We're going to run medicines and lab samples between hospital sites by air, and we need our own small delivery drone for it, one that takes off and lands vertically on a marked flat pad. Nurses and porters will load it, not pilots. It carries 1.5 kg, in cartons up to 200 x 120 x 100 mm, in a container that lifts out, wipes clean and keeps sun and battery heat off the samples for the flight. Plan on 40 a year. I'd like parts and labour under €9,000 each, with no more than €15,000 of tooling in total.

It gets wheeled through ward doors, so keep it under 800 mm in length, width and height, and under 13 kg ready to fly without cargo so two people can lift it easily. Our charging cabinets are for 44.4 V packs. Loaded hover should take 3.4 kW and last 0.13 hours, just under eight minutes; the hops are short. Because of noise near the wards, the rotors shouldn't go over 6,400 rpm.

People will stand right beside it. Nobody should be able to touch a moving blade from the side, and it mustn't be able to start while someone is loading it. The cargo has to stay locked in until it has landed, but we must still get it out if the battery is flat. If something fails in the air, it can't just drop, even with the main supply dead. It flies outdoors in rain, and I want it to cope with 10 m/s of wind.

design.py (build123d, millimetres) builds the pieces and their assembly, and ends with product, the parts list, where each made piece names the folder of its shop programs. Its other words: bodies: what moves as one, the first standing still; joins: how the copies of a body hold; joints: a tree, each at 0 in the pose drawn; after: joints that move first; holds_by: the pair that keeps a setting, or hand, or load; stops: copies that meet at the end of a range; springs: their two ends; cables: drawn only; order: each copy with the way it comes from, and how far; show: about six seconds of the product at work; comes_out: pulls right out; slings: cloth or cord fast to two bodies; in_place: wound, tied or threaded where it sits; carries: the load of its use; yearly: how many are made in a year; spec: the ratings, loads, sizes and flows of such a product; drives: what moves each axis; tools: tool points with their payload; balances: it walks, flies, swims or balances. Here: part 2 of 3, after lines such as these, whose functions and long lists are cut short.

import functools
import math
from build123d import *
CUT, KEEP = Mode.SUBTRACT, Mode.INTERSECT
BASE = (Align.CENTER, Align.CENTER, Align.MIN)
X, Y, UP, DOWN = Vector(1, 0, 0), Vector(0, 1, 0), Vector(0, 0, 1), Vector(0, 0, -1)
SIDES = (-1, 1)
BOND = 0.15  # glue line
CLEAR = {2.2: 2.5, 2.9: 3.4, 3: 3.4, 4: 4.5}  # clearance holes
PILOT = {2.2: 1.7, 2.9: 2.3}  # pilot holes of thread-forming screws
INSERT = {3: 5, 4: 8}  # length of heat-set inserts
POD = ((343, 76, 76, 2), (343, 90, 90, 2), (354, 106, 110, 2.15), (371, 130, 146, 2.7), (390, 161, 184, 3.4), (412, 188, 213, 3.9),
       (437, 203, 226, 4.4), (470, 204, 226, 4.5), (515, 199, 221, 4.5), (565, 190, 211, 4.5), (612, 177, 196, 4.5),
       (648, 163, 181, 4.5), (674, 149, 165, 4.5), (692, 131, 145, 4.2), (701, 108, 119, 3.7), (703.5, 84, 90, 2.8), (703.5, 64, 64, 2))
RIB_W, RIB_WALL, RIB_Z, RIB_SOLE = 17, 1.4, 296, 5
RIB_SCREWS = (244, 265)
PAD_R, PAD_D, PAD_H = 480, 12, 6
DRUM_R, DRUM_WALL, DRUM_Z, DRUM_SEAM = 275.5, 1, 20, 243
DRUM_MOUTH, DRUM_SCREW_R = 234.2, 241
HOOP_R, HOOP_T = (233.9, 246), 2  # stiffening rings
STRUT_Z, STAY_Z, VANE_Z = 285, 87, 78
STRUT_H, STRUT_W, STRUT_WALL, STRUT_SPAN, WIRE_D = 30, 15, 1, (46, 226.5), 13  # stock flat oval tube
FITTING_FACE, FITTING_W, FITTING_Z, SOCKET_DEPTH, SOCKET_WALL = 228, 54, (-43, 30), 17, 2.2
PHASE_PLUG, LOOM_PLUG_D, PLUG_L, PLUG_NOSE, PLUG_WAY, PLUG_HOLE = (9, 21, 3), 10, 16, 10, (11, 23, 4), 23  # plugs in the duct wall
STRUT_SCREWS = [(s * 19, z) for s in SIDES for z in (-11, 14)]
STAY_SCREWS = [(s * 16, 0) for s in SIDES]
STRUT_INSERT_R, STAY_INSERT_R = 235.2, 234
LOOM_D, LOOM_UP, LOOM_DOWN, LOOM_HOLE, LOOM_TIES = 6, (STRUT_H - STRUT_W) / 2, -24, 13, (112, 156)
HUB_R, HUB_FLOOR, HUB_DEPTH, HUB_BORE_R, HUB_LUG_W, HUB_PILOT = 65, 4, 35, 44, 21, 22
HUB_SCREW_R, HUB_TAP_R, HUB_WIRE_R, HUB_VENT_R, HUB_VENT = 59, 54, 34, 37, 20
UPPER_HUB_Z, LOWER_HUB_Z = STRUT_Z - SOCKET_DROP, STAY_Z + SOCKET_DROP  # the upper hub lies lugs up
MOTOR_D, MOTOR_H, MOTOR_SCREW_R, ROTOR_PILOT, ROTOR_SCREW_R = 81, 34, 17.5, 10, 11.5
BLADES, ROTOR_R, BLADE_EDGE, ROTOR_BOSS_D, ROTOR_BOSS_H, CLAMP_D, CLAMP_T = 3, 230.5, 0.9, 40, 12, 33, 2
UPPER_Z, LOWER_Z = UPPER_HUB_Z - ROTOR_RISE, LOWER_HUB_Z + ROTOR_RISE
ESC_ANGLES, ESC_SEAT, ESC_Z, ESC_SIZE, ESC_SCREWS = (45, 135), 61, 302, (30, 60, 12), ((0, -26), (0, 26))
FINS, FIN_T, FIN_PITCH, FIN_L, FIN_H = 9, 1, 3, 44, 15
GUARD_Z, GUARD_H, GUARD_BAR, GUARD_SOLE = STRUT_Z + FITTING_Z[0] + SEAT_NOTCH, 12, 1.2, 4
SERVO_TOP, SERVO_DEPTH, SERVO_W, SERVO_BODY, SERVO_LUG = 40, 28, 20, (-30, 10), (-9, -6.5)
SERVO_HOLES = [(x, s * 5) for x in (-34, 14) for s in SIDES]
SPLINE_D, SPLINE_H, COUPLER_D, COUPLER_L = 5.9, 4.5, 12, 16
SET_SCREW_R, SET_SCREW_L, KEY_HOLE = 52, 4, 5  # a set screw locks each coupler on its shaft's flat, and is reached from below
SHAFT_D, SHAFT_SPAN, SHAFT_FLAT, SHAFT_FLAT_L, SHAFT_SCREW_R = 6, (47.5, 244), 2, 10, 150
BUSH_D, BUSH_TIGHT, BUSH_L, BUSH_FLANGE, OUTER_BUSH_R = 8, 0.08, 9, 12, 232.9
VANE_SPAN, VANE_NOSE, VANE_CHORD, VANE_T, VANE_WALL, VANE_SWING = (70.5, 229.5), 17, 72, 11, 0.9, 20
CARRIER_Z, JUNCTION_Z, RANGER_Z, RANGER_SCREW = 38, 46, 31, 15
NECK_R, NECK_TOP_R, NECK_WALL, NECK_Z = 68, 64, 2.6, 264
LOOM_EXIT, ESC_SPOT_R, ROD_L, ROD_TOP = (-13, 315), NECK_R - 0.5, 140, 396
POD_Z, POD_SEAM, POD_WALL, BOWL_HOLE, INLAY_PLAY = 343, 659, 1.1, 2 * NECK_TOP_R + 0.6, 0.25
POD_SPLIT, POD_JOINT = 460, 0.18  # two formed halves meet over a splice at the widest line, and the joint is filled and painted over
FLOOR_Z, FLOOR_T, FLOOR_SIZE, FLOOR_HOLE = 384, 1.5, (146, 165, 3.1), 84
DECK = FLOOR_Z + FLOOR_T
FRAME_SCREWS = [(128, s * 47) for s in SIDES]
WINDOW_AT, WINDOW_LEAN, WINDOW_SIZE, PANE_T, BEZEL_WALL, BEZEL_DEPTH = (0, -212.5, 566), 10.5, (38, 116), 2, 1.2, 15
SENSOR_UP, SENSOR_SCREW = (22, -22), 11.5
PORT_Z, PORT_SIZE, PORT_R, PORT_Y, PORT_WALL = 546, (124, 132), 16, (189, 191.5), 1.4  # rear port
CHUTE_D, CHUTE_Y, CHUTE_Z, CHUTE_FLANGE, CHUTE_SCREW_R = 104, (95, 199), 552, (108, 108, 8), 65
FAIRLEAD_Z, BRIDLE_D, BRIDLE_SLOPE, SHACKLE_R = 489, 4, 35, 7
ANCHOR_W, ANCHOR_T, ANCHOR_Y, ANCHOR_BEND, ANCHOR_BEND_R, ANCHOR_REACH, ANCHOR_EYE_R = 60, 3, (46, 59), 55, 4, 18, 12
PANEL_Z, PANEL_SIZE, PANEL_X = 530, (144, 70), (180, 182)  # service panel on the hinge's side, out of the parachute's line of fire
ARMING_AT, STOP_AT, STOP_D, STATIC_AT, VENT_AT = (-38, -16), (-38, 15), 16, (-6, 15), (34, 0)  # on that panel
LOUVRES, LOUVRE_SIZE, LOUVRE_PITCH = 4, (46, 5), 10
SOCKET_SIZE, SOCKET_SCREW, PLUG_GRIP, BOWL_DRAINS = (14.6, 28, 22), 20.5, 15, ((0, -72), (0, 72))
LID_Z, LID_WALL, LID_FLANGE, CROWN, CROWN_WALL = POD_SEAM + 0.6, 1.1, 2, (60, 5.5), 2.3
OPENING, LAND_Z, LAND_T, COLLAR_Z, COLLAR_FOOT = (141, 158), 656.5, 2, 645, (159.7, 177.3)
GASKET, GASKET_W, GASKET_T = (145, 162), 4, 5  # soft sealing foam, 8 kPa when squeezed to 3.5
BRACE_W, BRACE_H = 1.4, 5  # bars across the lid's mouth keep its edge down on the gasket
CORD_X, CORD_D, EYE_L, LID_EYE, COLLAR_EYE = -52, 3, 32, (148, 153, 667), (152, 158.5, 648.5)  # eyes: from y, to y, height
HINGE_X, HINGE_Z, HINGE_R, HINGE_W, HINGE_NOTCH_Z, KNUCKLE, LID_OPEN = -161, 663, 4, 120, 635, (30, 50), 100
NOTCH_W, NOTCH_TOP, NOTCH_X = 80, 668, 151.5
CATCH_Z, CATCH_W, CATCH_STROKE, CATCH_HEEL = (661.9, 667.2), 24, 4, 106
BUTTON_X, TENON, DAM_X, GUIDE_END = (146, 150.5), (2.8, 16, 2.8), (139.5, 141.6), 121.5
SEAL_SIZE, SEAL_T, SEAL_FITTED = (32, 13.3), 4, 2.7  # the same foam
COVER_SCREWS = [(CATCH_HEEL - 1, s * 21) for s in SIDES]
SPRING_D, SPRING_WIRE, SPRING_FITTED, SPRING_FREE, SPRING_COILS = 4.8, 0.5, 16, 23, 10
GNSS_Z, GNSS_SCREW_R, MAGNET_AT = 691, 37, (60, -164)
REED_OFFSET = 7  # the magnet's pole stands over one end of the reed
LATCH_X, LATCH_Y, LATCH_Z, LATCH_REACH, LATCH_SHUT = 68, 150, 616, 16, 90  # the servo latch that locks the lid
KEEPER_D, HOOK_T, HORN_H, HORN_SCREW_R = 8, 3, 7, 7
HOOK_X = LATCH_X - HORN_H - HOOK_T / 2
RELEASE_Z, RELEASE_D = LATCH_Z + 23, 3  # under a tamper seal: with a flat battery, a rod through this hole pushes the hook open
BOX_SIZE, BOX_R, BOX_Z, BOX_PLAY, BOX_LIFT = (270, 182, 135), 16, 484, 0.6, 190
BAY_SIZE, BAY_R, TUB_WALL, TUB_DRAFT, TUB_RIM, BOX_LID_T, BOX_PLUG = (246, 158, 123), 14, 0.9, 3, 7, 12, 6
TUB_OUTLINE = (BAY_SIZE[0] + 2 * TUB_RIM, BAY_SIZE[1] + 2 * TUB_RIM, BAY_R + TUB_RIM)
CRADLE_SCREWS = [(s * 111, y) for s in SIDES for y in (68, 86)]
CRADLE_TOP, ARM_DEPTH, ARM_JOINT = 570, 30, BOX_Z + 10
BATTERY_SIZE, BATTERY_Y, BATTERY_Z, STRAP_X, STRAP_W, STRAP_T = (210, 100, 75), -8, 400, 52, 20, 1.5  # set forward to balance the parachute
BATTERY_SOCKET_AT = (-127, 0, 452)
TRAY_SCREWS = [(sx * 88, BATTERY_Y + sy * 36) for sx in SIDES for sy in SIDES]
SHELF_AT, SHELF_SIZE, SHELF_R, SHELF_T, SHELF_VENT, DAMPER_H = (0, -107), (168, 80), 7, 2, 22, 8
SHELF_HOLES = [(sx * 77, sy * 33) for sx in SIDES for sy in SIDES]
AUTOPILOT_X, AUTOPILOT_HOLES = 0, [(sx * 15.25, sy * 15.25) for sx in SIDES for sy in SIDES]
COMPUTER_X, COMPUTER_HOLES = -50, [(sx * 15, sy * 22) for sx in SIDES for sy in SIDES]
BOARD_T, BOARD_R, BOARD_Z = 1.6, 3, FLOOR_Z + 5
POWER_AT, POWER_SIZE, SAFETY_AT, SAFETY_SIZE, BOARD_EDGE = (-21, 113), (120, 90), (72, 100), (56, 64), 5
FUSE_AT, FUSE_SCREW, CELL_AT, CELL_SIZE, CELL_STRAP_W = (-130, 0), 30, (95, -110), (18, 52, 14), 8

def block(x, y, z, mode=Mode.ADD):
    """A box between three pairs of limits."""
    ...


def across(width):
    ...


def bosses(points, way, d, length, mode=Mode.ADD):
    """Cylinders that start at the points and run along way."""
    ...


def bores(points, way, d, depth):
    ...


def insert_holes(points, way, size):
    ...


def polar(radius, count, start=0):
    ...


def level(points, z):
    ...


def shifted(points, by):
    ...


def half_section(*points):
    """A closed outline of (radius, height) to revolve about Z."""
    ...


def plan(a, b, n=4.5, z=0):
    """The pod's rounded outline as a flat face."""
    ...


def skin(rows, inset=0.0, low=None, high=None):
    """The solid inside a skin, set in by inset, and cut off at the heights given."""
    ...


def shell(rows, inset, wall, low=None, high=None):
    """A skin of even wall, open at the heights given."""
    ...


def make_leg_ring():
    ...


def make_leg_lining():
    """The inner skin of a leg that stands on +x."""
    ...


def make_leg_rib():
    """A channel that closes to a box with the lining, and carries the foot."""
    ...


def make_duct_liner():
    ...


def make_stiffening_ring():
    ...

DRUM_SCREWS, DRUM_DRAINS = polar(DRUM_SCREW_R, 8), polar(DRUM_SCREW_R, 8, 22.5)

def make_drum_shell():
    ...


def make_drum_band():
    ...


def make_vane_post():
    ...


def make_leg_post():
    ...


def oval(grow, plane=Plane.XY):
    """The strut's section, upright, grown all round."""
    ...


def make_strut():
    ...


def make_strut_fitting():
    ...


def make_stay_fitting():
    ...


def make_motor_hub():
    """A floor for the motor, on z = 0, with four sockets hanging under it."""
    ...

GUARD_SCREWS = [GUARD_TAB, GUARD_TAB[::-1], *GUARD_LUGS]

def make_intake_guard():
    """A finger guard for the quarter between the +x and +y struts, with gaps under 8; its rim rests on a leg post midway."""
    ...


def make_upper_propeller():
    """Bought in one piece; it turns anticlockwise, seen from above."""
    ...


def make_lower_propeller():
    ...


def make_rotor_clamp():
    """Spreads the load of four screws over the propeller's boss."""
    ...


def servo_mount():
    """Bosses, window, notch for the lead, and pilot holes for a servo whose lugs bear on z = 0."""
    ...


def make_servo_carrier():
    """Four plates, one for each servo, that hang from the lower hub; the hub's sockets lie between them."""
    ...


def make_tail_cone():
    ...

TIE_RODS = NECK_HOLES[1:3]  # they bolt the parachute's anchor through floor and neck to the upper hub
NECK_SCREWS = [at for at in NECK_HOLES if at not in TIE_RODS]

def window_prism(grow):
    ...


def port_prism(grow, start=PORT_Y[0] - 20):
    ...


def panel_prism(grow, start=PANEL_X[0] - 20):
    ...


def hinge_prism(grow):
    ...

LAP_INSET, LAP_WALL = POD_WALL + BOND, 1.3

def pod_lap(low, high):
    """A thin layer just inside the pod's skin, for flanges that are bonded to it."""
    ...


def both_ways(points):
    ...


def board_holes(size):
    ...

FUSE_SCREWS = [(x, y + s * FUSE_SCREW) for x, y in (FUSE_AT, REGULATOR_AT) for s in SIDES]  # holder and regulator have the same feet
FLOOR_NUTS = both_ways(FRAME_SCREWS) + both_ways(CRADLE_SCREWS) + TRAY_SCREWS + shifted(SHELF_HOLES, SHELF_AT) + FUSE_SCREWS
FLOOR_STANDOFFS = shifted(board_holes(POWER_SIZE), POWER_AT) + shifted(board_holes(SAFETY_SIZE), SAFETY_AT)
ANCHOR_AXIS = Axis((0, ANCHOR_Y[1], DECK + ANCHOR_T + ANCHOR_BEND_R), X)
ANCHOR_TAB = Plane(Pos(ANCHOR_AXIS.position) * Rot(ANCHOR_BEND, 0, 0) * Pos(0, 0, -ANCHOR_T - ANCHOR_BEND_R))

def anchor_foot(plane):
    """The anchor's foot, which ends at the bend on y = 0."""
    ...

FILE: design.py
def anchor_tab(plane):
    """The anchor's eye, which starts at the bend on y = 0."""
    with BuildSketch(plane) as tab:
        Rectangle(ANCHOR_W, ANCHOR_REACH / 2, align=(Align.CENTER, Align.MIN))
        with Locations((0, ANCHOR_REACH / 2)):
            Trapezoid(ANCHOR_W, ANCHOR_REACH / 2 + ANCHOR_EYE_R, 45, align=(Align.CENTER, Align.MIN))
        fillet(tab.vertices().filter_by_position(Axis.Y, 1, 50), 8)
        with Locations((0, ANCHOR_REACH)):
            Circle(WIRE_D / 2, mode=CUT)
    return tab.sketch


def make_bridle_anchor():
    """Takes the parachute's opening shock; the bridle's line runs through it close to the centre of mass."""
    with BuildPart() as anchor:
        extrude(anchor_foot(Plane((0, ANCHOR_Y[1], DECK))), ANCHOR_T)
        revolve(anchor.faces().sort_by(Axis.Y)[-1], ANCHOR_AXIS, ANCHOR_BEND)
        extrude(anchor_tab(ANCHOR_TAB), ANCHOR_T)
        bores(level(TIE_RODS, DECK), UP, CLEAR[4], ANCHOR_T)
    return anchor.part


WINDOW_PLANE = Plane(WINDOW_AT, x_dir=X, z_dir=(-Y).rotate(Axis.X, -WINDOW_LEAN))
PANE_SIZE = (WINDOW_SIZE[0] - 2 * BEZEL_WALL - 0.4, WINDOW_SIZE[1] - 2 * BEZEL_WALL - 2.4)


def make_window_bezel():
    screws = [(s * SENSOR_SCREW, y, -BEZEL_DEPTH) for s in SIDES for y in SENSOR_UP]
    with BuildPart() as bezel:
        add(window_prism(0))
        split(bisect_by=WINDOW_PLANE, keep=Keep.BOTTOM)
        split(bisect_by=WINDOW_PLANE.offset(-BEZEL_DEPTH))
        add((pod_lap(POD_SPLIT + 15, POD_SEAM - 20) & window_prism(6)))
        for grow, depth in ((0.4, PANE_T), (-7, BEZEL_DEPTH - 2)):
            with BuildSketch(WINDOW_PLANE):
                SlotOverall(PANE_SIZE[1] + grow, PANE_SIZE[0] + grow, rotation=90)
            extrude(amount=-depth, mode=CUT)
        with Locations(WINDOW_PLANE.location):  # seats of camera and distance sensor
            bosses(screws, UP, 6, 8)
            bores(screws, UP, PILOT[2.2], 6.5)
            bores([(0, y, -BEZEL_DEPTH) for y in SENSOR_UP], UP, 15, 3)
    return bezel.part


def make_window():
    with BuildPart() as pane:
        with BuildSketch():
            SlotOverall(PANE_SIZE[1], PANE_SIZE[0], rotation=90)
        extrude(amount=PANE_T)
    return pane.part


PORT_PLANE = Plane((0, PORT_Y[1], CHUTE_Z), x_dir=-X, z_dir=Y)
PANEL_PLANE = Plane((-PANEL_X[1], 0, PANEL_Z), x_dir=-Y, z_dir=-X)
ARMING, BATTERY_SOCKET = PANEL_PLANE.location * Pos(*ARMING_AT) * Rot(0, 0, 90), Pos(BATTERY_SOCKET_AT)
CHUTE_SCREWS, SOCKET_SCREWS = polar(CHUTE_SCREW_R, 4, 45), [(0, s * SOCKET_SCREW) for s in SIDES]
FAIRLEAD, BRIDLE_WAY = Vector(0, sum(PORT_Y) / 2, FAIRLEAD_Z), Y.rotate(Axis.X, BRIDLE_SLOPE)
BRIDLE_TURN = FAIRLEAD + BRIDLE_WAY * 7


def recess(prism, floor):
    """A well in the pod's side, with a flange behind the skin; floor: how far its two faces are from the centre."""
    add(prism(0, floor[0]) & skin(POD, 0.0, POD_SPLIT, POD_SEAM))
    add(pod_lap(POD_SPLIT + 15, POD_SEAM - 20) & prism(6))
    add(prism(-PORT_WALL, floor[1]), mode=CUT)


def socket_mount():
    """Window, bosses and pilot holes for a power socket whose flange bears on z = 0."""
    bosses(level(SOCKET_SCREWS, 0), DOWN, 7, 10)
    bores(level(SOCKET_SCREWS, 0), DOWN, PILOT[2.9], 8.5)
    block(across(SOCKET_SIZE[0] + 0.6), across(SOCKET_SIZE[1] + 0.6), (-3, 0), CUT)


def make_rear_port():
    """The parachute's canister slides in from outside, and its flange bears on the well's floor."""
    with BuildPart() as port:
        recess(port_prism, PORT_Y)
        with Locations(PORT_PLANE.location):
            bores([(0, 0, 0)], DOWN, CHUTE_D + 0.6, 3)
            bosses(level(CHUTE_SCREWS, 0), DOWN, 9, 9)
            insert_holes(level(CHUTE_SCREWS, 0), DOWN, 3)
        bores([FAIRLEAD - BRIDLE_WAY * 5], BRIDLE_WAY, BRIDLE_D + 2, 10)  # for the bridle, which is sealed in
    return port.part


def make_service_panel():
    """Carries arming socket and stop button, the barometer's static port, and the louvres through which the rotors draw air over battery and boards."""
    width, height = LOUVRE_SIZE
    with BuildPart() as hood:
        with BuildSketch(Plane.YZ):
            Polygon((-height / 2, 0), (height / 2 + 2.5, 0), (-height / 2, height + 1), align=None)
        extrude(amount=width / 2 + 1, both=True)
        with BuildSketch(Plane.YZ):
            Polygon((-height / 2, 0), (height / 2 + 0.7, 0), (-height / 2, height - 0.4), align=None)
        extrude(amount=width / 2, both=True, mode=CUT)
    with BuildPart() as panel:
        recess(panel_prism, PANEL_X)
        with Locations(ARMING):
            socket_mount()
        with Locations(PANEL_PLANE.location):
            bores(level([STOP_AT], 0), DOWN, STOP_D + 0.3, 3)
            bosses(level([STATIC_AT], 0), DOWN, 3.6, 9)
            bores(level([STATIC_AT], 0), DOWN, 1.6, 9)
            with Locations(VENT_AT), GridLocations(0, LOUVRE_PITCH, 1, LOUVRES):
                block(across(width), across(height), (-3, 0), CUT)
                add(hood.part)
    return panel.part


# ---------------------------------------------------------------- collar, lid and catch
PIN_SPAN = (KNUCKLE[0] - 10, HINGE_W / 2)
HINGE_FACE = HINGE_X - HINGE_R
LATCH_PLANE = Plane((LATCH_X, LATCH_Y, LATCH_Z), x_dir=UP, z_dir=-X)
SPRING_SEAT, SPRING_Z, SEAL_X = CATCH_HEEL - CATCH_STROKE, sum(CATCH_Z) / 2, DAM_X[0] - SEAL_FITTED


def latch_bracket():
    """A T that hangs from the collar with the latch's servo, and guides the release rod."""
    seat, inner, back, foot, top = LATCH_X - SERVO_LUG[0], LATCH_Y - 14, LATCH_Y + 14, LATCH_Z - 39, LAND_Z - 1
    with BuildPart() as bracket:
        with BuildSketch(Plane.YZ.offset(seat)):
            Polygon((inner, foot), (back + 2.5, foot), (COLLAR_FOOT[1], COLLAR_Z + 0.5), (back + 6, top), (OPENING[1] - 1, top), (inner, LATCH_Z + 20), align=None)
        extrude(amount=3)
        with BuildSketch(Plane.XZ.offset(-back)):
            Polygon((seat, foot), (seat + 3, foot), (seat + 20, top), (seat - 26, top), align=None)
        extrude(amount=-2.5)
        bosses([(HOOK_X, back, RELEASE_Z)], Y, 7, 12)
        bores([(HOOK_X, back, RELEASE_Z)], Y, RELEASE_D, 12)
        with Locations(LATCH_PLANE.offset(SERVO_LUG[0]).location):
            servo_mount()
    return bracket.part


def make_collar():
    """The pod's rim: land for the gasket, lip for the catch, eyes for the lid's cords, the latch's bracket and the fixed half of the hinge."""
    with BuildPart() as collar:
        add(skin(POD, LAP_INSET, COLLAR_Z, LAND_Z))
        extrude(plan(*OPENING, z=COLLAR_Z), 20, UP, mode=CUT)
        loft([plan(*COLLAR_FOOT, z=COLLAR_Z), plan(OPENING[0] + 11, OPENING[1] + 11, z=LAND_Z - LAND_T)], ruled=True, mode=CUT)
        with BuildSketch(Plane.XZ):
            Polygon((HINGE_FACE, HINGE_NOTCH_Z), (HINGE_FACE + 3, HINGE_NOTCH_Z), (-151, LAND_Z - 1), (-151, POD_SEAM - 0.2), (HINGE_FACE, POD_SEAM - 0.2), align=None)
        add(extrude(amount=HINGE_W / 2, both=True, mode=Mode.PRIVATE) & hinge_prism(0))
        for s in SIDES:
            for span in ((PIN_SPAN[0], KNUCKLE[0] - 0.3), (KNUCKLE[1] + 0.3, PIN_SPAN[1])):
                bosses([(HINGE_X, s * span[0], HINGE_Z)], Y * s, 2 * HINGE_R, span[1] - span[0])
                block((HINGE_FACE, HINGE_X + HINGE_R), (s * span[0], s * span[1]), (POD_SEAM - 1, HINGE_Z))
        bores([(HINGE_X, -HINGE_W, HINGE_Z)], Y, 3.1, 2 * HINGE_W)
        inner, outer, height = COLLAR_EYE
        for s in SIDES:
            with Locations((CORD_X, 0)):
                block(across(EYE_L), (s * inner, s * outer), (COLLAR_Z - 2, LAND_Z))
            for end in SIDES:
                with BuildSketch(Plane.YZ.offset(CORD_X + end * (EYE_L / 2 - 2))):
                    Polygon((s * inner, COLLAR_Z), (s * (COLLAR_FOOT[1] + 0.3), COLLAR_Z), (s * 170, LAND_Z - 1.4), (s * inner, LAND_Z - 1.4), align=None)
                extrude(amount=2, both=True)
            bores([(CORD_X, s * inner, height)], Y * s, CORD_D + 1, outer - inner)
        add(latch_bracket())
    return collar.part


def make_lid_gasket():
    with BuildPart() as gasket:
        with BuildSketch():
            add(plan(GASKET[0] + GASKET_W, GASKET[1] + GASKET_W))
            add(plan(*GASKET), mode=CUT)
        extrude(amount=GASKET_T)
    return gasket.part


def make_lid():
    top, flange, guide = POD[-1][0], LID_Z + LID_FLANGE, CATCH_W / 2 + 0.3
    (radius, rise), roof, box_lid = CROWN, CATCH_Z[1] + 0.3, BOX_TOP + TUB_WALL + BOX_LID_T + 1
    gnss, sweep, rib = level(polar(GNSS_SCREW_R, 3, 60), GNSS_Z), PIN_SPAN[1] - PIN_SPAN[0], radius + 3.7
    with BuildPart() as inside:
        block((-170, 170), (-190, 190), (LID_Z, flange))
        extrude(plan(OPENING[0] + 2, OPENING[1] + 1, z=LID_Z), LID_FLANGE, UP, mode=CUT)
        with PolarLocations(rib, 4):  # a brace under each rib, from flange to flange through the posts
            block(across(BRACE_W), across(360), (flange, flange + BRACE_H))
        for s in SIDES:
            block((CATCH_HEEL + 6, GUIDE_END), (s * guide, s * (guide + 3)), (flange, NOTCH_TOP))
            block((CATCH_HEEL - 5, 160), (s * 17, s * 18.4), (NOTCH_TOP, top))
            with Locations((CORD_X, 0)):
                block(across(EYE_L), (s * LID_EYE[0], s * 175), (LID_Z, top))
                block(across(EYE_L - 5), (s * LID_EYE[1], s * 175), (flange, top), CUT)
                block(across(EYE_L - 5), (s * LID_EYE[1], s * (OPENING[1] + 1)), (LID_Z, flange), CUT)
                bores([(0, s * LID_EYE[0], LID_EYE[2])], Y * s, CORD_D + 1, LID_EYE[1] - LID_EYE[0])
            block((HINGE_X, HINGE_X + 11), (s * (PIN_SPAN[0] - 2), s * (PIN_SPAN[1] + 2)), (LID_Z, HINGE_Z + 12))
        with PolarLocations(0, 4):
            block((radius + 3, radius + 4.4), across(360), (top - 7.5, top))
            with Locations((rib, rib)):  # where the ribs cross, a post holds the box and its lid down
                block(across(11), across(1.4), (box_lid, top))
                block(across(1.4), across(11), (box_lid, top))
                bosses([(0, 0, box_lid)], UP, 16, 1.4)
        with Locations((HOOK_X, LATCH_Y, LATCH_Z + LATCH_REACH)):  # staple for the latch's hook
            cheeks = HOOK_T + 8
            block(across(cheeks), across(KEEPER_D + 1.6), (0, 70))
            bosses([(-cheeks / 2, 0, 0)], X, KEEPER_D + 1.6, cheeks)
            block(across(HOOK_T + 2), across(2 * KEEPER_D), (-KEEPER_D, 15), CUT)
            bosses([(-cheeks / 2, 0, 0)], X, KEEPER_D, cheeks)
        block((HOOK_X - 1.5, HOOK_X + 1.5), (LATCH_Y, 175), (LID_Z, top))
        block((CATCH_HEEL - 6, GUIDE_END), across(50), (roof, roof + 2))
        block((DAM_X[0], 170), across(NOTCH_W + 3), (LID_Z, NOTCH_TOP + 1.5))  # closes the notch behind the button
        bosses(level(COVER_SCREWS, flange), UP, 7, 11)
        bores(level(COVER_SCREWS, flange), UP, PILOT[2.9], 9)
        bosses([(*MAGNET_AT, LID_Z)], UP, 9, 4.5)
        bores([(*MAGNET_AT, LID_Z)], UP, 6.1, 3)
    with BuildPart() as notches:
        block((NOTCH_X, 170), across(NOTCH_W), (LID_Z, NOTCH_TOP))
        block((DAM_X[1], 170), across(NOTCH_W), (flange, NOTCH_TOP))
        block(DAM_X, across(2 * guide), (flange, roof))
        for s in SIDES:  # room for the fixed knuckles
            bosses([(HINGE_X, s * (PIN_SPAN[0] - 0.5), HINGE_Z)], Y * s, 4 * HINGE_R, sweep + 1)
    with BuildPart() as knuckles:
        for s in SIDES:
            with BuildSketch(Plane.XZ.offset(s * sum(KNUCKLE) / 2)):
                with Locations((HINGE_X, HINGE_Z)):
                    Circle(HINGE_R - 0.2)
                    Polygon((0, -3), (10, -3), (10, 4.5), (0, 3.5), align=None)
                    Circle(1.65, mode=CUT)
            extrude(amount=(KNUCKLE[1] - KNUCKLE[0]) / 2, both=True)
    with BuildPart() as lid:
        add(shell(POD, 0.0, LID_WALL, round(LID_Z, 3)))
        bores([(0, 0, top)], DOWN, 2 * radius - 2, CROWN_WALL)
        with BuildSketch(Plane.XZ):
            with BuildLine():
                outer = TangentArc((0, top + rise), (radius, top), tangent=(1, 0))
                inner = TangentArc((0, top + rise - CROWN_WALL), (radius, top - CROWN_WALL), tangent=(1, 0))
                Line(outer @ 0, inner @ 0)
                Line(outer @ 1, inner @ 1)
            make_face()
        revolve(axis=Axis.Z)
        bosses(gnss, UP, 7, top + 2.8 - GNSS_Z)
        bores(gnss, UP, PILOT[2.9], 9)
        add(inside.part & skin(POD, LID_WALL / 2, BOX_TOP))
        with Locations((0, 0, SPRING_Z)):  # seat of the catch's seal
            block(DAM_X, across(SEAL_SIZE[0] + 3), across(SEAL_SIZE[1] + 1))
        add(notches.part, mode=CUT)
        add(knuckles.part)
    return lid.part


def make_lid_catch():
    """A slide in the lid: its hook reaches under the collar, and its plate presses the seal on the notch's back wall."""
    lip, under = OPENING[0], LAND_Z - LAND_T - 0.1
    with BuildPart() as catch:
        block((CATCH_HEEL, BUTTON_X[0]), across(CATCH_W), CATCH_Z)
        block((CATCH_HEEL, CATCH_HEEL + 6), across(CATCH_W + 6), CATCH_Z)
        with Locations((0, 0, SPRING_Z)):
            block((BUTTON_X[0], BUTTON_X[0] + TENON[0]), across(TENON[1]), across(TENON[2]))
            block((SEAL_X - 3, SEAL_X), across(SEAL_SIZE[0]), across(SEAL_SIZE[1]))
        with BuildSketch(Plane.XZ):
            Polygon((SEAL_X - 5.5, CATCH_Z[0]), (SEAL_X - 5.5, under - 7), (lip - 1.5, under - 7), (lip + 2.5, under - 1), (lip + 2.5, under),
                    (SEAL_X, under), (SEAL_X, CATCH_Z[0]), align=None)
        extrude(amount=CATCH_W / 2 - 2, both=True)
        block((CATCH_HEEL, SPRING_SEAT + SPRING_FITTED), across(SPRING_D + 0.6), CATCH_Z, CUT)
    return catch.part


def make_catch_button():
    """The push bar in the lid's notch."""
    with BuildPart() as button:
        block(BUTTON_X, across(NOTCH_W - 1.6), CATCH_Z)
        with Locations((BUTTON_X[0], 0, SPRING_Z)):
            block((0, TENON[0] + BOND), across(TENON[1] + 2 * BOND), across(TENON[2] + 2 * BOND), CUT)
    return button.part


def make_catch_seal():
    with BuildPart() as seal:
        with BuildSketch():
            Rectangle(*SEAL_SIZE)
            Rectangle(CATCH_W, CATCH_Z[1] - CATCH_Z[0], mode=CUT)
        extrude(amount=SEAL_T)
    return seal.part


def make_catch_cover():
    top = LID_Z + LID_FLANGE
    with BuildPart() as cover:
        with BuildSketch(Plane.XY.offset(LID_Z)):
            with Locations((CATCH_HEEL + 4, 0)):
                RectangleRounded(24, 52, 4)
        extrude(amount=LID_FLANGE)
        block((SPRING_SEAT - 3, SPRING_SEAT), across(CATCH_W), (top, CATCH_Z[1]))
        bores(level(COVER_SCREWS, LID_Z), UP, CLEAR[2.9], LID_FLANGE)
    return cover.part


def make_catch_spring():
    with BuildPart() as spring:
        bosses([(0, 0, 0)], UP, SPRING_D, SPRING_FITTED)
        bores([(0, 0, 0)], UP, SPRING_D - 2 * SPRING_WIRE, SPRING_FITTED)
    return spring.part


# ---------------------------------------------------------------- cargo bay
BOX_TOP = BOX_Z + BOX_SIZE[2]
GUIDE_X, GUIDE_Y = BOX_SIZE[0] / 2 + BOX_PLAY, BOX_SIZE[1] / 2 + BOX_PLAY


ARM_SCREWS = [(s * (GUIDE_X + 5.5), 0) for s in SIDES]


def cradle(lug):
    """Two legs with corner guides and ledges for the box, on the +y side, joined by a bridge; two arms reach to the other cradle."""
    with BuildPart() as p:
        leg = CRADLE_SCREWS[-1][0] + 8
        block((leg - 14, leg + 2), (61, GUIDE_Y + 2), (DECK, DECK + 3))
        with BuildSketch(Plane.YZ.offset(leg)):
            Polygon((61, DECK), (GUIDE_Y + 2, DECK), (GUIDE_Y + 2, BOX_Z), (64, BOX_Z), (72, 420), align=None)
        extrude(amount=2)
        with BuildSketch(Plane.XZ.offset(-GUIDE_Y)):
            Polygon((leg - 14, DECK), (leg + 2, DECK), (leg + 2, 440), (GUIDE_X + 2, 470), (GUIDE_X + 2, CRADLE_TOP), (leg - 10, CRADLE_TOP),
                    (leg - 22, BOX_Z + 10), (0, BOX_Z + 10), (0, BOX_Z - 6), (leg - 24, BOX_Z - 6), (leg - 14, BOX_Z - 24), align=None)
        extrude(amount=-2)
        block((leg, GUIDE_X + 2), (64, GUIDE_Y), (BOX_Z - 2.5, BOX_Z))
        block((0, leg - 20), (GUIDE_Y, GUIDE_Y + 7), (BOX_Z - 6, BOX_Z - 4))
        with BuildSketch(Plane.XZ.offset(-64)):
            Polygon((GUIDE_X, BOX_Z), (GUIDE_X + 2, BOX_Z), (GUIDE_X + 2, CRADLE_TOP), (GUIDE_X + 1.2, CRADLE_TOP), (GUIDE_X, CRADLE_TOP - 6), align=None)
        extrude(amount=64 - GUIDE_Y)
        with BuildSketch(Plane.XZ.offset(-64)):
            Polygon((leg, BOX_Z), (leg, BOX_Z - 26), (GUIDE_X + 2, BOX_Z - 2.5), (GUIDE_X + 2, BOX_Z), align=None)
        extrude(amount=-2)
        with BuildSketch(Plane.YZ.offset(GUIDE_X)):
            Polygon((5.5, BOX_Z), (65, BOX_Z), (65, BOX_Z + ARM_DEPTH), (5.5, ARM_JOINT + 4), align=None)
        extrude(amount=2)
        block((GUIDE_X, GUIDE_X + 8), (5.5, 75), (BOX_Z, BOX_Z + 1.5))
        block((GUIDE_X, GUIDE_X + 10), (-5, 16), lug)
        mirror(about=Plane.YZ)
        bores(level(CRADLE_SCREWS, DECK), UP, CLEAR[3], 3)
    return p.part


def make_rear_cradle():
    with BuildPart() as p:
        add(cradle((ARM_JOINT, ARM_JOINT + 3)))
        bores(level(ARM_SCREWS, ARM_JOINT), UP, CLEAR[2.9], 3)
    return p.part


def make_front_cradle():
    with BuildPart() as p:
        add(cradle((BOX_Z, ARM_JOINT)).rotate(Axis.Z, 180))
        bores(level(ARM_SCREWS, ARM_JOINT), DOWN, PILOT[2.9], ARM_JOINT - BOX_Z)
    return p.part


def make_latch_hook():
    """Swings through the lid's staple, which lies on +y and pulls straight through the axis."""
    jaw = LATCH_REACH + KEEPER_D / 2 + 1
    point = lambda r, angle: polar(r, 1, angle)[0]
    with BuildPart() as hook:
        with BuildSketch():
            with BuildLine():
                outer = ThreePointArc(point(jaw + 7, 25), point(jaw + 7, 70), point(jaw + 7, 116))
                inner = ThreePointArc(point(jaw, 108), point(jaw, 85), point(jaw, 62))
                heel = ThreePointArc(point(11, 62), point(11, 190), point(11, -40))
                Polyline(outer @ 1, point(jaw + 2, 116), inner @ 0)
                Line(inner @ 1, heel @ 0)
                Line(heel @ 1, outer @ 0)
            make_face()
            Circle(3.25, mode=CUT)
            with Locations(*polar(HORN_SCREW_R, 2)):
                Circle(CLEAR[3] / 2, mode=CUT)
        extrude(amount=HOOK_T)
    return hook.part


def make_box():
    with BuildPart() as box:
        with BuildSketch():
            RectangleRounded(*BOX_SIZE[:2], BOX_R)
        extrude(amount=BOX_SIZE[2])
        with BuildSketch(Plane.XY.offset(BOX_SIZE[2])):
            RectangleRounded(*BAY_SIZE[:2], BAY_R)
        extrude(amount=-BAY_SIZE[2], mode=CUT)
    return box.part


def tub_body(inset, above=0):
    """The solid inside the box liner, which hangs from z = 0."""
    depth, corner = BAY_SIZE[2] - 0.2 - inset, 6 - inset
    with BuildPart() as body:
        for z in (above, -depth):
            less = 0.8 + inset - z * math.tan(math.radians(TUB_DRAFT))
            with BuildSketch(Plane.XY.offset(z)):
                RectangleRounded(BAY_SIZE[0] - 2 * less, BAY_SIZE[1] - 2 * less, BAY_R + 4 - less)
        loft(ruled=True)
        fillet(body.edges().group_by(Axis.Z)[0], corner)
    return body.part


def make_box_liner():
    with BuildPart() as liner:
        add(tub_body(0))
        with BuildSketch():
            RectangleRounded(*TUB_OUTLINE)
        extrude(amount=TUB_WALL)
        add(tub_body(TUB_WALL, 2), mode=CUT)
    return liner.part


PLUG_SIZE = (BAY_SIZE[0] - 2.4, BAY_SIZE[1] - 2.4, BAY_R + 2.8)  # the foam is squeezed by the liner's taper


def make_box_lid():
    with BuildPart() as lid:
        with BuildSketch():
            RectangleRounded(*BOX_SIZE[:2], BOX_R)
        extrude(amount=BOX_LID_T)
        with BuildSketch():
            RectangleRounded(*PLUG_SIZE)
        extrude(amount=-BOX_PLUG)
    return lid.part


def make_battery_tray():
    """A rail along each side stiffens it, and the straps pass through slots inside the rails. At its left end a shelf holds the battery's socket, mouth up."""
    half_x, half_y, (socket_x, _, shelf) = BATTERY_SIZE[0] / 2 + 0.5, BATTERY_SIZE[1] / 2 + 0.5, BATTERY_SOCKET_AT
    rail = half_y + STRAP_T
    with BuildPart() as tray:
        with Locations((0, BATTERY_Y, BATTERY_Z)):
            block(across(2 * half_x), across(BATTERY_SIZE[1]), (-2, 0))
            for s in SIDES:
                block((s * 72, s * (half_x + 1.6)), across(2 * half_y + 3.2), (-2, 20))
                block((s * 71, s * half_x), across(2 * half_y), (0, 20), CUT)
                block(across(2 * TRAY_SCREWS[-1][0]), (s * rail, s * (rail + 1.6)), (-2, 9))
                block(across(2 * TRAY_SCREWS[-1][0]), (s * (half_y - 1), s * rail), (-2, 0))
            for s, x in ((s, k * STRAP_X) for s in SIDES for k in SIDES):
                block((x - STRAP_W / 2 - 1, x + STRAP_W / 2 + 1), (s * BATTERY_SIZE[1] / 2, s * rail), (-2, 0), CUT)
        with BuildSketch(Plane((0, BATTERY_Y, BATTERY_Z))):
            RectangleRounded(70, 72, 10)
            with Locations((-86, 0), (86, 0)):
                RectangleRounded(28, 48, 8)
        extrude(amount=-2, mode=CUT)
        ribs, wall = [y for _, y in TRAY_SCREWS[:2]], -half_x - 12
        for y in ribs:  # they stand on the floor, and take the plug's push and pull to the screws
            with BuildSketch(Plane.XZ.offset(-y)):
                Polygon((wall, DECK), (-66, DECK), (-66, BATTERY_Z - 1), (-half_x, BATTERY_Z - 1), (-half_x, shelf), (wall, shelf), align=None)
            extrude(amount=1.2, both=True)
        block((wall, -half_x), ribs, (shelf - 3, shelf))
        block((wall, wall + 1.6), ribs, (shelf - 12, shelf))
        block((socket_x - 10, wall), across(2 * SOCKET_SCREW + 10), (shelf - 3, shelf))
        with Locations(BATTERY_SOCKET):
            socket_mount()
        bosses(level(TRAY_SCREWS, DECK), UP, 12, BATTERY_Z - DECK)
        bores(level(TRAY_SCREWS, BATTERY_Z), DOWN, 7.5, BATTERY_Z - DECK - 3)
        bores(level(TRAY_SCREWS, DECK), UP, CLEAR[3], 3)
    return tray.part


SHELF_SCREWS = shifted(AUTOPILOT_HOLES, (AUTOPILOT_X, 0)) + shifted(COMPUTER_HOLES, (COMPUTER_X, 0))


def make_avionics_tray():
    with BuildPart() as tray:
        with BuildSketch():
            RectangleRounded(*SHELF_SIZE, SHELF_R)
            with Locations(*SHELF_HOLES, *SHELF_SCREWS):
                Circle(CLEAR[3] / 2, mode=CUT)
            with Locations((AUTOPILOT_X, 0), (COMPUTER_X, 0)):
                Circle(SHELF_VENT / 2, mode=CUT)
        extrude(amount=SHELF_T)
    return tray.part


def board(size):
    with BuildPart() as p:
        with BuildSketch():
            RectangleRounded(*size, BOARD_R)
            with Locations(*board_holes(size)):
                Circle(1.6, mode=CUT)
        extrude(amount=BOARD_T)
    return p.part


def make_power_board():
    return board(POWER_SIZE)


def make_safety_board():
    return board(SAFETY_SIZE)


# ---------------------------------------------------------------- bought parts
def screw(d, length, head):
    """head: (radius, height) points of the head's outline, from the bearing face up."""
    tip, top = 0.12 * d, head[-1][1]
    with BuildPart() as p:
        revolve(half_section((0, -length), (d / 2 - tip, -length), (d / 2, tip - length), *head, (0, top)), Axis.Z)
        with BuildSketch(Plane.XY.offset(top)):
            RegularPolygon(0.35 * d, 6, major_radius=False)
        extrude(amount=-0.4 * d, mode=CUT)
    return p.part


def cap_screw(d, length):
    r = {3: 2.75, 4: 3.5}[d]
    return screw(d, length, ((d / 2, 0), (r, 0), (r, 0.9 * d), (0.9 * r, d)))


def button_screw(d, length):
    return screw(d, length, ((d / 2, 0), (0.95 * d, 0), (0.95 * d, 0.08 * d), (0.86 * d, 0.22 * d), (0.45 * d, 0.55 * d)))


def countersunk_screw(d, length):
    return screw(d, length, ((d / 2, -0.62 * d), (1.12 * d, 0)))


def set_screw(d, length):
    return screw(d, length, ((d / 2, 0),))


def tapping_screw(d, length):
    with BuildPart() as p:
        revolve(half_section((0, -length), (0.1 * d, -length), (d / 2, 0.8 * d - length), (d / 2, 0), (0.95 * d, 0), (0.95 * d, 0.48 * d),
                             (0.62 * d, 0.83 * d), (0, 0.83 * d)), Axis.Z)
    return p.part


def sleeve(bore, *steps):
    """A round part of (diameter, from, to) steps with a hole through it."""
    with BuildPart() as p:
        for d, low, high in steps:
            bosses([(0, 0, low)], UP, d, high - low)
        if bore:
            bores([(0, 0, -50)], UP, bore, 100)
    return p.part


def insert(size):
    return sleeve(size, (size + 1, -INSERT[size], 0))


def case(length, width, height, tapped=(), corner=2):
    """A cased module that stands on z = 0, with M3 holes underneath."""
    with BuildPart() as p:
        with BuildSketch():
            RectangleRounded(length, width, corner)
        extrude(amount=height)
        chamfer(p.edges().group_by(Axis.Z)[-1], corner / 3)
        if tapped:
            bores(level(tapped, 0), UP, 3, 6)
    return p.part


def make_foot_pad():
    with BuildPart() as p:
        revolve(half_section((3.2, 0), (PAD_D / 2 - 1, 0), (PAD_D / 2, 1), (PAD_D / 2, PAD_H), (1.6, PAD_H), (1.6, 3.2), (3.2, 3.2)), Axis.Z)
    return p.part


def make_motor_stator():
    with BuildPart() as p:
        revolve(half_section((0, -2.5), (HUB_PILOT / 2 - 0.03, -2.5), (HUB_PILOT / 2 - 0.03, 0), (39, 0), (39, 3), (24, 6), (24, 26), (6, 26), (6, 2), (0, 2)), Axis.Z)
        with BuildSketch(Plane.XY.offset(8)):  # 24 wound teeth
            Circle(36)
            Circle(23, mode=CUT)
            with PolarLocations(31.5, 24):
                Rectangle(11, 1.6, mode=CUT)
        extrude(amount=18)
        bores(level(polar(MOTOR_SCREW_R, 4, 45), 0), UP, 4, 10)
    return p.part


def make_motor_bell():
    rim, under = MOTOR_D / 2, MOTOR_H - 6.5
    with BuildPart() as p:
        revolve(half_section((0, 3), (5.97, 3), (5.97, under), (36.5, under), (36.5, 7), (rim, 7), (rim, MOTOR_H - 4), (20, MOTOR_H),
                             (ROTOR_PILOT / 2 - 0.02, MOTOR_H), (ROTOR_PILOT / 2 - 0.02, MOTOR_H + 4), (0, MOTOR_H + 4)), Axis.Z)
        bores(level(polar(27.5, 8), under), UP, 14, 7)
        bores(level(polar(ROTOR_SCREW_R, 4, 45), under), UP, 3, 7)
    return p.part


def make_motor_controller():
    """A sealed case under z = 0, with its fins above."""
    with BuildPart() as p:
        block(across(ESC_SIZE[0]), across(ESC_SIZE[1]), (-ESC_SIZE[2], 0))
        with GridLocations(FIN_PITCH, 0, FINS, 1):
            block(across(FIN_T), across(FIN_L), (0, FIN_H))
        bores(level(ESC_SCREWS, 0), DOWN, 3, 7)
    return p.part


def phase_nose(grow):
    """The mating outline of a motor plug; one cut corner keys it."""
    with BuildSketch() as nose:
        Rectangle(PHASE_PLUG[0] - 2.5 + grow, PHASE_PLUG[1] - 2.5 + grow)
        chamfer(nose.vertices().sort_by_distance((9, 9, 0))[0], 2)
    return nose.sketch


def loom_nose(grow):
    """The mating outline of the loom's plug; a flat keys it."""
    with BuildSketch() as nose:
        Circle((LOOM_PLUG_D - 1.5 + grow) / 2)
        with Locations((0, LOOM_PLUG_D / 2)):
            Rectangle(LOOM_PLUG_D, 3.5, mode=CUT)
    return nose.sketch


def wall_socket(nose):
    """Potted flush in the end of a strut, whose end is z = 0."""
    with BuildPart() as p:
        extrude(oval(-STRUT_WALL - 0.1), -PLUG_L)
        extrude(nose(0), -PLUG_NOSE, mode=CUT)
    return p.part


def make_phase_plug():
    with BuildPart() as p:
        with BuildSketch():
            RectangleRounded(*PHASE_PLUG)
        extrude(amount=PLUG_L)
        extrude(phase_nose(0.04), 0.5 - PLUG_NOSE)
    return p.part


def make_loom_plug():
    with BuildPart() as p:
        bosses([(0, 0, 0)], UP, LOOM_PLUG_D, PLUG_L)
        extrude(loom_nose(0.04), 0.5 - PLUG_NOSE)
    return p.part


def make_servo():
    """A standard low-profile case, 40 x 20, with holes 48 x 10; the output stands on z = 0."""
    with BuildPart() as p:
        block(SERVO_BODY, across(SERVO_W), (-SERVO_DEPTH, 0))
        block((SERVO_BODY[0] - 7, SERVO_BODY[1] + 7), across(SERVO_W - 2), SERVO_LUG)
        bores(level(SERVO_HOLES, SERVO_LUG[0]), UP, CLEAR[2.9], 3)
        bores([(0, 0, 0)], DOWN, SPLINE_D + 0.06, 10)
    return p.part


def make_servo_output():
    with BuildPart() as p:
        bosses([(0, 0, SPLINE_H)], DOWN, SPLINE_D, SPLINE_H + 9.9)  # a 25-tooth spline, drawn plain
        bores([(0, 0, SPLINE_H)], DOWN, 3, 7)
    return p.part


def make_vane_coupler():
    with BuildPart() as p:
        bosses([(0, 0, 1)], UP, COUPLER_D, COUPLER_L)
        bores([(0, 0, 1)], UP, SPLINE_D, SPLINE_H - 1)
        with BuildSketch(Plane.XY.offset(COUPLER_L + 1)):
            Circle(SHAFT_D / 2 + 0.02)
            with Locations((-SHAFT_FLAT - 1.03, 0)):
                Rectangle(2, SHAFT_D, mode=CUT)
        extrude(amount=-SHAFT_FLAT_L, mode=CUT)
        bores([(0, 0, SET_SCREW_R - SERVO_TOP)], -X, 3, COUPLER_D)
    return p.part


def make_servo_horn():
    with BuildPart() as p:
        add(sleeve(3.2, (9, 1, 4), (20, 4, HORN_H)))
        bores([(0, 0, 1)], UP, SPLINE_D, SPLINE_H - 1)
        bores(level(polar(HORN_SCREW_R, 2), 4), UP, 3, 3)
    return p.part


def make_rangefinder():
    with BuildPart() as p:
        block(across(23), across(18), (-6, 6))
        block(across(2 * RANGER_SCREW + 6), across(7), (0, 2))
        bosses([(s * 5, 0, -6) for s in SIDES], DOWN, 9, 2.5)
        bores([(s * RANGER_SCREW, 0, 0) for s in SIDES], UP, CLEAR[2.2], 2)
    return p.part


def window_sensor(lens):
    with BuildPart() as p:
        block(across(2 * SENSOR_SCREW + 6), across(26), (-2, 0))
        block(across(16), across(22), (-10, -2))
        bosses([(0, 0, 0)], UP, 14, lens)
        bores([(s * SENSOR_SCREW, 0, 0) for s in SIDES], DOWN, CLEAR[2.2], 2)
    return p.part


def make_satellite_receiver():
    with BuildPart() as p:
        bosses([(0, 0, -6)], UP, 62, 15)
        bosses(level(polar(GNSS_SCREW_R - 2, 3, 60), -2), UP, 13, 2)
        bores(level(polar(GNSS_SCREW_R, 3, 60), -2), UP, CLEAR[2.9], 2)
    return p.part

def make_parachute():
    """A canister of 0.88 litres with its own lid; its flange stands on z = 0."""
    back, mouth = (y - PORT_Y[1] for y in CHUTE_Y)
    with BuildPart() as p:
        bosses([(0, 0, back)], UP, CHUTE_D, mouth - back)
        chamfer(p.edges().filter_by(GeomType.CIRCLE), 1)
        with BuildSketch():
            RectangleRounded(*CHUTE_FLANGE)
        extrude(amount=2)
        bores(level(CHUTE_SCREWS, 0), UP, CLEAR[3], 2)
    return p.part


def make_stop_button():
    with BuildPart() as p:
        add(sleeve(0, (STOP_D - 1, -20, -9), (STOP_D, -9, 0), (20, 0, 3), (12, 3, 8), (24, 8, 15)))
        fillet(p.edges().sort_by(Axis.Z)[-1], 3)
    return p.part


def power_socket():
    """A panel socket for a two-pole plug with 8 mm contacts."""
    width, height, depth = SOCKET_SIZE
    with BuildPart() as p:
        block(across(width + 4), across(2 * SOCKET_SCREW + 8), (0, 2))
        block(across(width), across(height), (-depth, 0))
        block(across(width - 3), across(height - 3), (-12, 2), CUT)
        bores([(0, s * SOCKET_SCREW, 0) for s in SIDES], UP, CLEAR[2.9], 2)
    return p.part


def power_plug():
    width, height, _ = SOCKET_SIZE
    with BuildPart() as p:
        block(across(width - 2.96), across(height - 2.96), (-11.5, 2))
        block(across(width - 0.6), across(height - 0.6), (2, PLUG_GRIP))
        bores([(-width / 2, 0, PLUG_GRIP - 5.5)], X, 6, width)
    return p.part


def footed_case(size):
    with BuildPart() as p:
        add(case(*size))
        block(across(12), across(2 * FUSE_SCREW + 9), (0, 3))
        bores([(0, s * FUSE_SCREW, 0) for s in SIDES], UP, CLEAR[3], 3)
    return p.part


def make_damper():
    with BuildPart() as p:
        add(sleeve(0, (8, 0, DAMPER_H), (3, -5, 0)))
        bores([(0, 0, DAMPER_H)], DOWN, 3, 5)
    return p.part


def make_floor_edging():
    bore, lip = FLOOR_HOLE / 2, 0.8
    with BuildPart() as p:
        revolve(half_section((bore - lip, -lip), (bore + 3, -lip), (bore + 3, 0), (bore, 0), (bore, FLOOR_T), (bore + 3, FLOOR_T),
                             (bore + 3, FLOOR_T + lip), (bore - lip, FLOOR_T + lip)), Axis.Z)
    return p.part


def make_soft_shackle():
    with BuildPart() as p:
        Torus(SHACKLE_R, BRIDLE_D / 2, rotation=(0, 90, 0))
    return p.part


def make_tie_rod():
    with BuildPart() as p:
        bosses([(0, 0, 0)], DOWN, 4, ROD_L)
        chamfer(p.edges().filter_by(GeomType.CIRCLE), 0.5)
    return p.part


def nut(d, flats, height, collar=0):
    with BuildPart() as p:
        with BuildSketch():
            RegularPolygon(flats / 2, 6, major_radius=False)
        extrude(amount=height)
        if collar:
            with Locations((0, 0, height)):
                Cone(0.47 * flats, 0.4 * flats, collar, align=BASE)
        bores([(0, 0, 0)], UP, d, height + collar)
    return p.part


def make_lid_cord():
    """Hangs in a loop between its two knots, and is taut when the lid is fully open."""
    arms = [Vector(CORD_X - HINGE_X, eye[2] - HINGE_Z) for eye in (LID_EYE, COLLAR_EYE)]
    taut, bend = (arms[0].rotate(Axis.Z, LID_OPEN) - arms[1]).length, 4
    near, far = LID_EYE[0] - 10, COLLAR_EYE[0] - 5
    low = (LID_EYE[2] + COLLAR_EYE[2] + LID_EYE[0] + COLLAR_EYE[0] - 2 * near - (8 - 2 * math.pi) * bend - taut) / 2
    with BuildPart() as p:
        with BuildLine(Plane.YZ) as path:
            FilletPolyline(LID_EYE[1:], (near, LID_EYE[2]), (near, low), (far, low), (far, COLLAR_EYE[2]), COLLAR_EYE[1:], radius=bend)
        with BuildSketch(Plane((0, *LID_EYE[1:]), z_dir=Y)):
            Circle(CORD_D / 2)
        sweep(path=path.line)
        bosses([(0, *eye[1:]) for eye in (LID_EYE, COLLAR_EYE)], Y, 6.5, 4)
    return p.part


def make_cable_tie():
    """Round a strut and the loom beside its nose."""
    rounds = [(Vector(0, -LOOM_UP), STRUT_W / 2), (Vector((STRUT_W + LOOM_D) / 2, LOOM_UP), LOOM_D / 2), (Vector(0, LOOM_UP), STRUT_W / 2)]
    normals = [(b - a).normalized().rotate(Axis.Z, -math.degrees(math.acos((r - q) / (b - a).length))) for (a, r), (b, q) in zip(rounds, rounds[1:] + rounds[:1])]
    with BuildPart() as p:
        for grow, mode in ((1, Mode.ADD), (0, CUT)):
            with BuildSketch(Plane.YZ):
                with BuildLine():
                    arcs = [TangentArc(at + normals[k - 1] * (r + grow), at + normals[k] * (r + grow), tangent=UP.cross(normals[k - 1])) for k, (at, r) in enumerate(rounds)]
                    for k, arc in enumerate(arcs):
                        Line(arcs[k - 1] @ 1, arc @ 0)
                make_face()
            extrude(amount=1.8, both=True, mode=mode)
    return p.part


def strap(width, size, under):
    """A loop round a pack of that size and the plate under it."""
    with BuildPart() as p:
        with BuildSketch(Plane.YZ):
            with Locations((0, (size[2] - under) / 2)):
                RectangleRounded(size[1] + 2 * STRAP_T, size[2] + under + 2 * STRAP_T, STRAP_T)
                Rectangle(size[1], size[2] + under, mode=CUT)
        extrude(amount=width / 2, both=True)
    return p.part


# ---------------------------------------------------------------- places
def facing(points, way, side=None):
    """Places whose z axis points along way; for a screw, that is the side of its head."""
    return [Plane(p, x_dir=side, z_dir=way).location for p in points]


def within(frames, places):
    return [frame * place for frame in frames for place in places]


AXES, DIAGONALS = [Rot(0, 0, a) for a in range(0, 360, 90)], [Rot(0, 0, a) for a in range(45, 360, 90)]
STRUTS, STAYS, VANES = within(AXES, [Pos(0, 0, STRUT_Z)]), within(DIAGONALS, [Pos(0, 0, STAY_Z)]), within(AXES, [Pos(0, 0, VANE_Z)])
HUBS = [Pos(0, 0, UPPER_HUB_Z) * Rot(180, 0, 0), Pos(0, 0, LOWER_HUB_Z) * DIAGONALS[0]]
MOTORS = within(HUBS, [Pos(0, 0, HUB_FLOOR)])
CLAMPS = within(MOTORS, [Pos(0, 0, MOTOR_H + ROTOR_BOSS_H)])
SERVOS = within(VANES, facing([(SERVO_TOP, 0, 0)], X, UP)) + [LATCH_PLANE.location]
LATCH = LATCH_PLANE.location * Rot(0, 0, -90 - LATCH_SHUT)
ESCS = within([Rot(0, 0, angle) for angle in ESC_ANGLES], facing([(ESC_SEAT, 0, ESC_Z)], X, Y))
WALL_PLUGS = within([STRUTS[1], *STAYS[:2]], facing([(STRUT_SPAN[1], 0, 0)], X, Y))
BRIDLE_EYE = ANCHOR_TAB.location * Pos(0, ANCHOR_REACH, (ANCHOR_T - HUB_FLOOR) / 2)
SHACKLE = ANCHOR_TAB.location * Pos(0, ANCHOR_REACH + SHACKLE_R + 3, ANCHOR_T / 2)
STOP = PANEL_PLANE.location * Pos(*STOP_AT)
SENSORS = [WINDOW_PLANE.location * Pos(0, y, -BEZEL_DEPTH) for y in SENSOR_UP]
SHELF = [Pos(*SHELF_AT, DECK + DAMPER_H)]
SHELF_TOP = DECK + DAMPER_H + SHELF_T
REED_AT, PROBE_AT = (MAGNET_AT[0] - REED_OFFSET, MAGNET_AT[1], LAND_Z - LAND_T), (-70, -GUIDE_Y - 2, BOX_Z + 4)
on_shelf = lambda x, y=0: [Pos(SHELF_AT[0] + x, SHELF_AT[1] + y, SHELF_TOP)]

PLACES = {
    "Leg lining": DIAGONALS,
    "Leg rib": DIAGONALS,
    "Foot pad": within(DIAGONALS, [Pos(PAD_R, 0, 0)]),
    "Stiffening ring": [Pos(0, 0, z - HOOP_T / 2) for z in (LOWER_Z, UPPER_Z)],
    "Vane post": AXES,
    "Leg post": DIAGONALS,
    "Strut": STRUTS + STAYS,
    "Strut fitting": STRUTS,
    "Stay fitting": STAYS,
    "Motor hub": HUBS,
    "Wire bush": [place for hub, struts in zip(HUBS, (STRUTS[1:2], STAYS[:2]))
                  for place in (hub * Pos(HUB_WIRE_R, 0, 0), *within(struts, facing([(STRUT_SPAN[0] + 2, 0, 0)], -X)))] + [BRIDLE_EYE],
    "Grommet": facing([(LOOM_EXIT[0], NECK_R - 5, LOOM_EXIT[1]), (0, FITTING_FACE, STRUT_Z + LOOM_DOWN)], Y),
    "Phase socket": WALL_PLUGS[:2],
    "Phase plug": WALL_PLUGS[:2],
    "Loom socket": WALL_PLUGS[2:],
    "Loom plug": WALL_PLUGS[2:],
    "Intake guard": within(AXES, [Pos(0, 0, GUARD_Z)]),
    "Motor stator": MOTORS,
    "Motor bell": MOTORS,
    "Motor controller": ESCS,
    "Rotor clamp": CLAMPS,
    "Servo": SERVOS,
    "Servo output": SERVOS,
    "Vane coupler": SERVOS[:4],
    "Vane shaft": VANES,
    "Vane": VANES,
    "Vane bush": within(VANES, facing([(OUTER_BUSH_R, 0, 0)], -X)),
    "Left pod frame": AXES[::2],
    "Right pod frame": AXES[::2],
    "Pod splice": AXES[::2],
    "Battery strap": [Pos(s * STRAP_X, BATTERY_Y, BATTERY_Z) for s in SIDES],
    "Damper": facing(level(shifted(SHELF_HOLES, SHELF_AT), DECK), UP),
    "Hinge pin": [place for s in SIDES for place in facing([(HINGE_X, s * PIN_SPAN[0], HINGE_Z)], Y * s)],
    "Insert M3": [place for frames, screws, z, r in ((AXES, STRUT_SCREWS, STRUT_Z, STRUT_INSERT_R), (DIAGONALS, STAY_SCREWS, STAY_Z, STAY_INSERT_R))
                  for place in within(frames, facing([(r, y, z + up) for y, up in screws], -X) + facing([(DRUM_SCREW_R, 0, DRUM_Z + DRUM_WALL)], DOWN))]
                 + within([PORT_PLANE.location], facing(level(CHUTE_SCREWS, 0), UP)),
    "Insert M4": within(DIAGONALS, facing([(r, 0, RIB_Z) for r in RIB_SCREWS], UP)) + facing(level(NECK_SCREWS, UPPER_HUB_Z), DOWN)
                 + facing(level(NECK_SCREWS, FLOOR_Z), UP) + facing(level(polar(HUB_SCREW_R, 4, 22.5), LOWER_HUB_Z), UP),
    "Clinch nut": facing(level(FLOOR_NUTS, FLOOR_Z), DOWN),
    "Standoff": facing(level(FLOOR_STANDOFFS, FLOOR_Z), UP),
    "Rib screw": within(DIAGONALS, facing([(r, 0, RIB_Z + RIB_SOLE) for r in RIB_SCREWS], UP)),
    "Pad screw": within(DIAGONALS, facing([(PAD_R, 0, 3.2)], DOWN)),
    "Drum screw": facing(level(DRUM_SCREWS, DRUM_Z), DOWN),
    "Fitting screw, nylon patch": within(STRUTS, facing([(FITTING_FACE, y, z) for y, z in STRUT_SCREWS], -X))
                                  + within(STAYS, facing([(FITTING_FACE, y, z) for y, z in STAY_SCREWS], -X)),
    "Hub screw, thread lock": within(HUBS, facing(level(polar(MOTOR_SCREW_R, 4, 45), 0), DOWN)) + facing(level(NECK_SCREWS, UPPER_HUB_Z - HUB_FLOOR), DOWN)
                              + facing(level(polar(HUB_SCREW_R, 4, 22.5), LOWER_HUB_Z + HUB_FLOOR), UP),
    "Tie rod": facing(level(TIE_RODS, ROD_TOP), UP),
    "Lock nut": facing(level(TIE_RODS, UPPER_HUB_Z - HUB_FLOOR), DOWN, X) + facing(level(TIE_RODS, DECK + ANCHOR_T), UP, X),
    "Controller screw": within(ESCS, facing(level(ESC_SCREWS, ESC_SPOT_R - ESC_SEAT), UP)),
    "Guard screw": within(AXES, facing(level(GUARD_SCREWS, GUARD_Z + GUARD_H - GUARD_SOLE), DOWN)),
    "Rotor screw, thread lock": within(CLAMPS, facing(level(polar(ROTOR_SCREW_R, 4, 45), CLAMP_T), UP)),
    "Carrier screw": facing(level(polar(HUB_TAP_R, 4), LOWER_HUB_Z - 4), DOWN),
    "Servo screw": within(SERVOS, facing(level(SERVO_HOLES, SERVO_LUG[1]), UP)),
    "Vane screw, thread lock": within(VANES, facing([(SHAFT_SCREW_R, VANE_T / 2, 0)], Y)),
    "Coupler screw, thread lock": within(VANES, facing([(SET_SCREW_R, 0, -SHAFT_FLAT - SET_SCREW_L)], DOWN)),
    "Sensor screw": facing([(s * RANGER_SCREW, 0, RANGER_Z + 2) for s in SIDES], UP) + within(SENSORS, facing([(s * SENSOR_SCREW, 0, -2) for s in SIDES], DOWN)),
    "Floor screw": facing(level(NECK_SCREWS, DECK), UP),
    "Cradle screw": facing(level(ARM_SCREWS, ARM_JOINT + 3), UP),
    "Deck screw": facing(level(both_ways(FRAME_SCREWS) + TRAY_SCREWS + FUSE_SCREWS + both_ways(CRADLE_SCREWS), DECK + 3), UP),
    "Board screw": facing(level(FLOOR_STANDOFFS, BOARD_Z + BOARD_T), UP),
    "Tray screw": within(SHELF, facing(level(SHELF_SCREWS, 0), DOWN) + facing(level(SHELF_HOLES, SHELF_T), UP)),
    "Hook screw, thread lock": within([LATCH], facing(level(polar(HORN_SCREW_R, 2), HORN_H + HOOK_T), UP)),
    "Horn screw": [LATCH * Pos(0, 0, HORN_H)],
    "Lid cord": [Pos(CORD_X, 0, 0) * turn for turn in AXES[::2]],
    "Cable tie": [STRUTS[1] * Pos(r, 0, 0) for r in LOOM_TIES],
    "Parachute screw": within([PORT_PLANE.location], facing(level(CHUTE_SCREWS, 2), UP)),
    "Socket screw": within([ARMING, BATTERY_SOCKET], facing(level(SOCKET_SCREWS, 2), UP)),
    "Lid screw": facing(level(COVER_SCREWS, LID_Z) + level(polar(GNSS_SCREW_R, 3, 60), GNSS_Z - 2), DOWN),
}


def each(name, part):
    return [place * part for place in PLACES[name]]


if __name__ == "__main__":
    assembly = Compound(children=[
        Location() * make_duct_liner(),  # Duct liner-1
        Location() * make_leg_ring(),  # Leg ring-1
        *each("Leg lining", make_leg_lining()),  # Leg lining
        *each("Leg rib", make_leg_rib()),  # Leg rib
        *each("Foot pad", make_foot_pad()),  # Foot pad
        *each("Stiffening ring", make_stiffening_ring()),  # Stiffening ring
        *each("Vane post", make_vane_post()),  # Vane post
        *each("Leg post", make_leg_post()),  # Leg post
        Location() * make_drum_band(),  # Drum band-1
        Location() * make_drum_shell(),  # Drum shell-1
        *each("Strut", make_strut()),  # Strut
        *each("Strut fitting", make_strut_fitting()),  # Strut fitting
        *each("Stay fitting", make_stay_fitting()),  # Stay fitting
        *each("Motor hub", make_motor_hub()),  # Motor hub
        *each("Phase socket", wall_socket(phase_nose)),  # Phase socket
        *each("Phase plug", make_phase_plug()),  # Phase plug
        *each("Loom socket", wall_socket(loom_nose)),  # Loom socket
        *each("Loom plug", make_loom_plug()),  # Loom plug
        *each("Grommet", sleeve(LOOM_D + 0.2, (LOOM_HOLE + 0.3, 0, 4))),  # Grommet
        *each("Wire bush", sleeve(WIRE_D - 2, (WIRE_D - 0.1, 0, HUB_FLOOR))),  # Wire bush
        *each("Intake guard", make_intake_guard()),  # Intake guard
        *each("Motor stator", make_motor_stator()),  # Motor stator
        *each("Motor bell", make_motor_bell()),  # Motor bell
        *each("Motor controller", make_motor_controller()),  # Motor controller
        Pos(0, 0, UPPER_Z - ROTOR_BOSS_H / 2) * make_upper_propeller(),  # Upper propeller-1
        MOTORS[1] * Pos(0, 0, MOTOR_H) * make_lower_propeller(),  # Lower propeller-1
        *each("Rotor clamp", make_rotor_clamp()),  # Rotor clamp
        Location() * make_servo_carrier(),  # Servo carrier-1
        Location() * make_tail_cone(),  # Tail cone-1
        *each("Servo", make_servo()),  # Servo
        *each("Servo output", make_servo_output()),  # Servo output
        *each("Vane coupler", make_vane_coupler()),  # Vane coupler
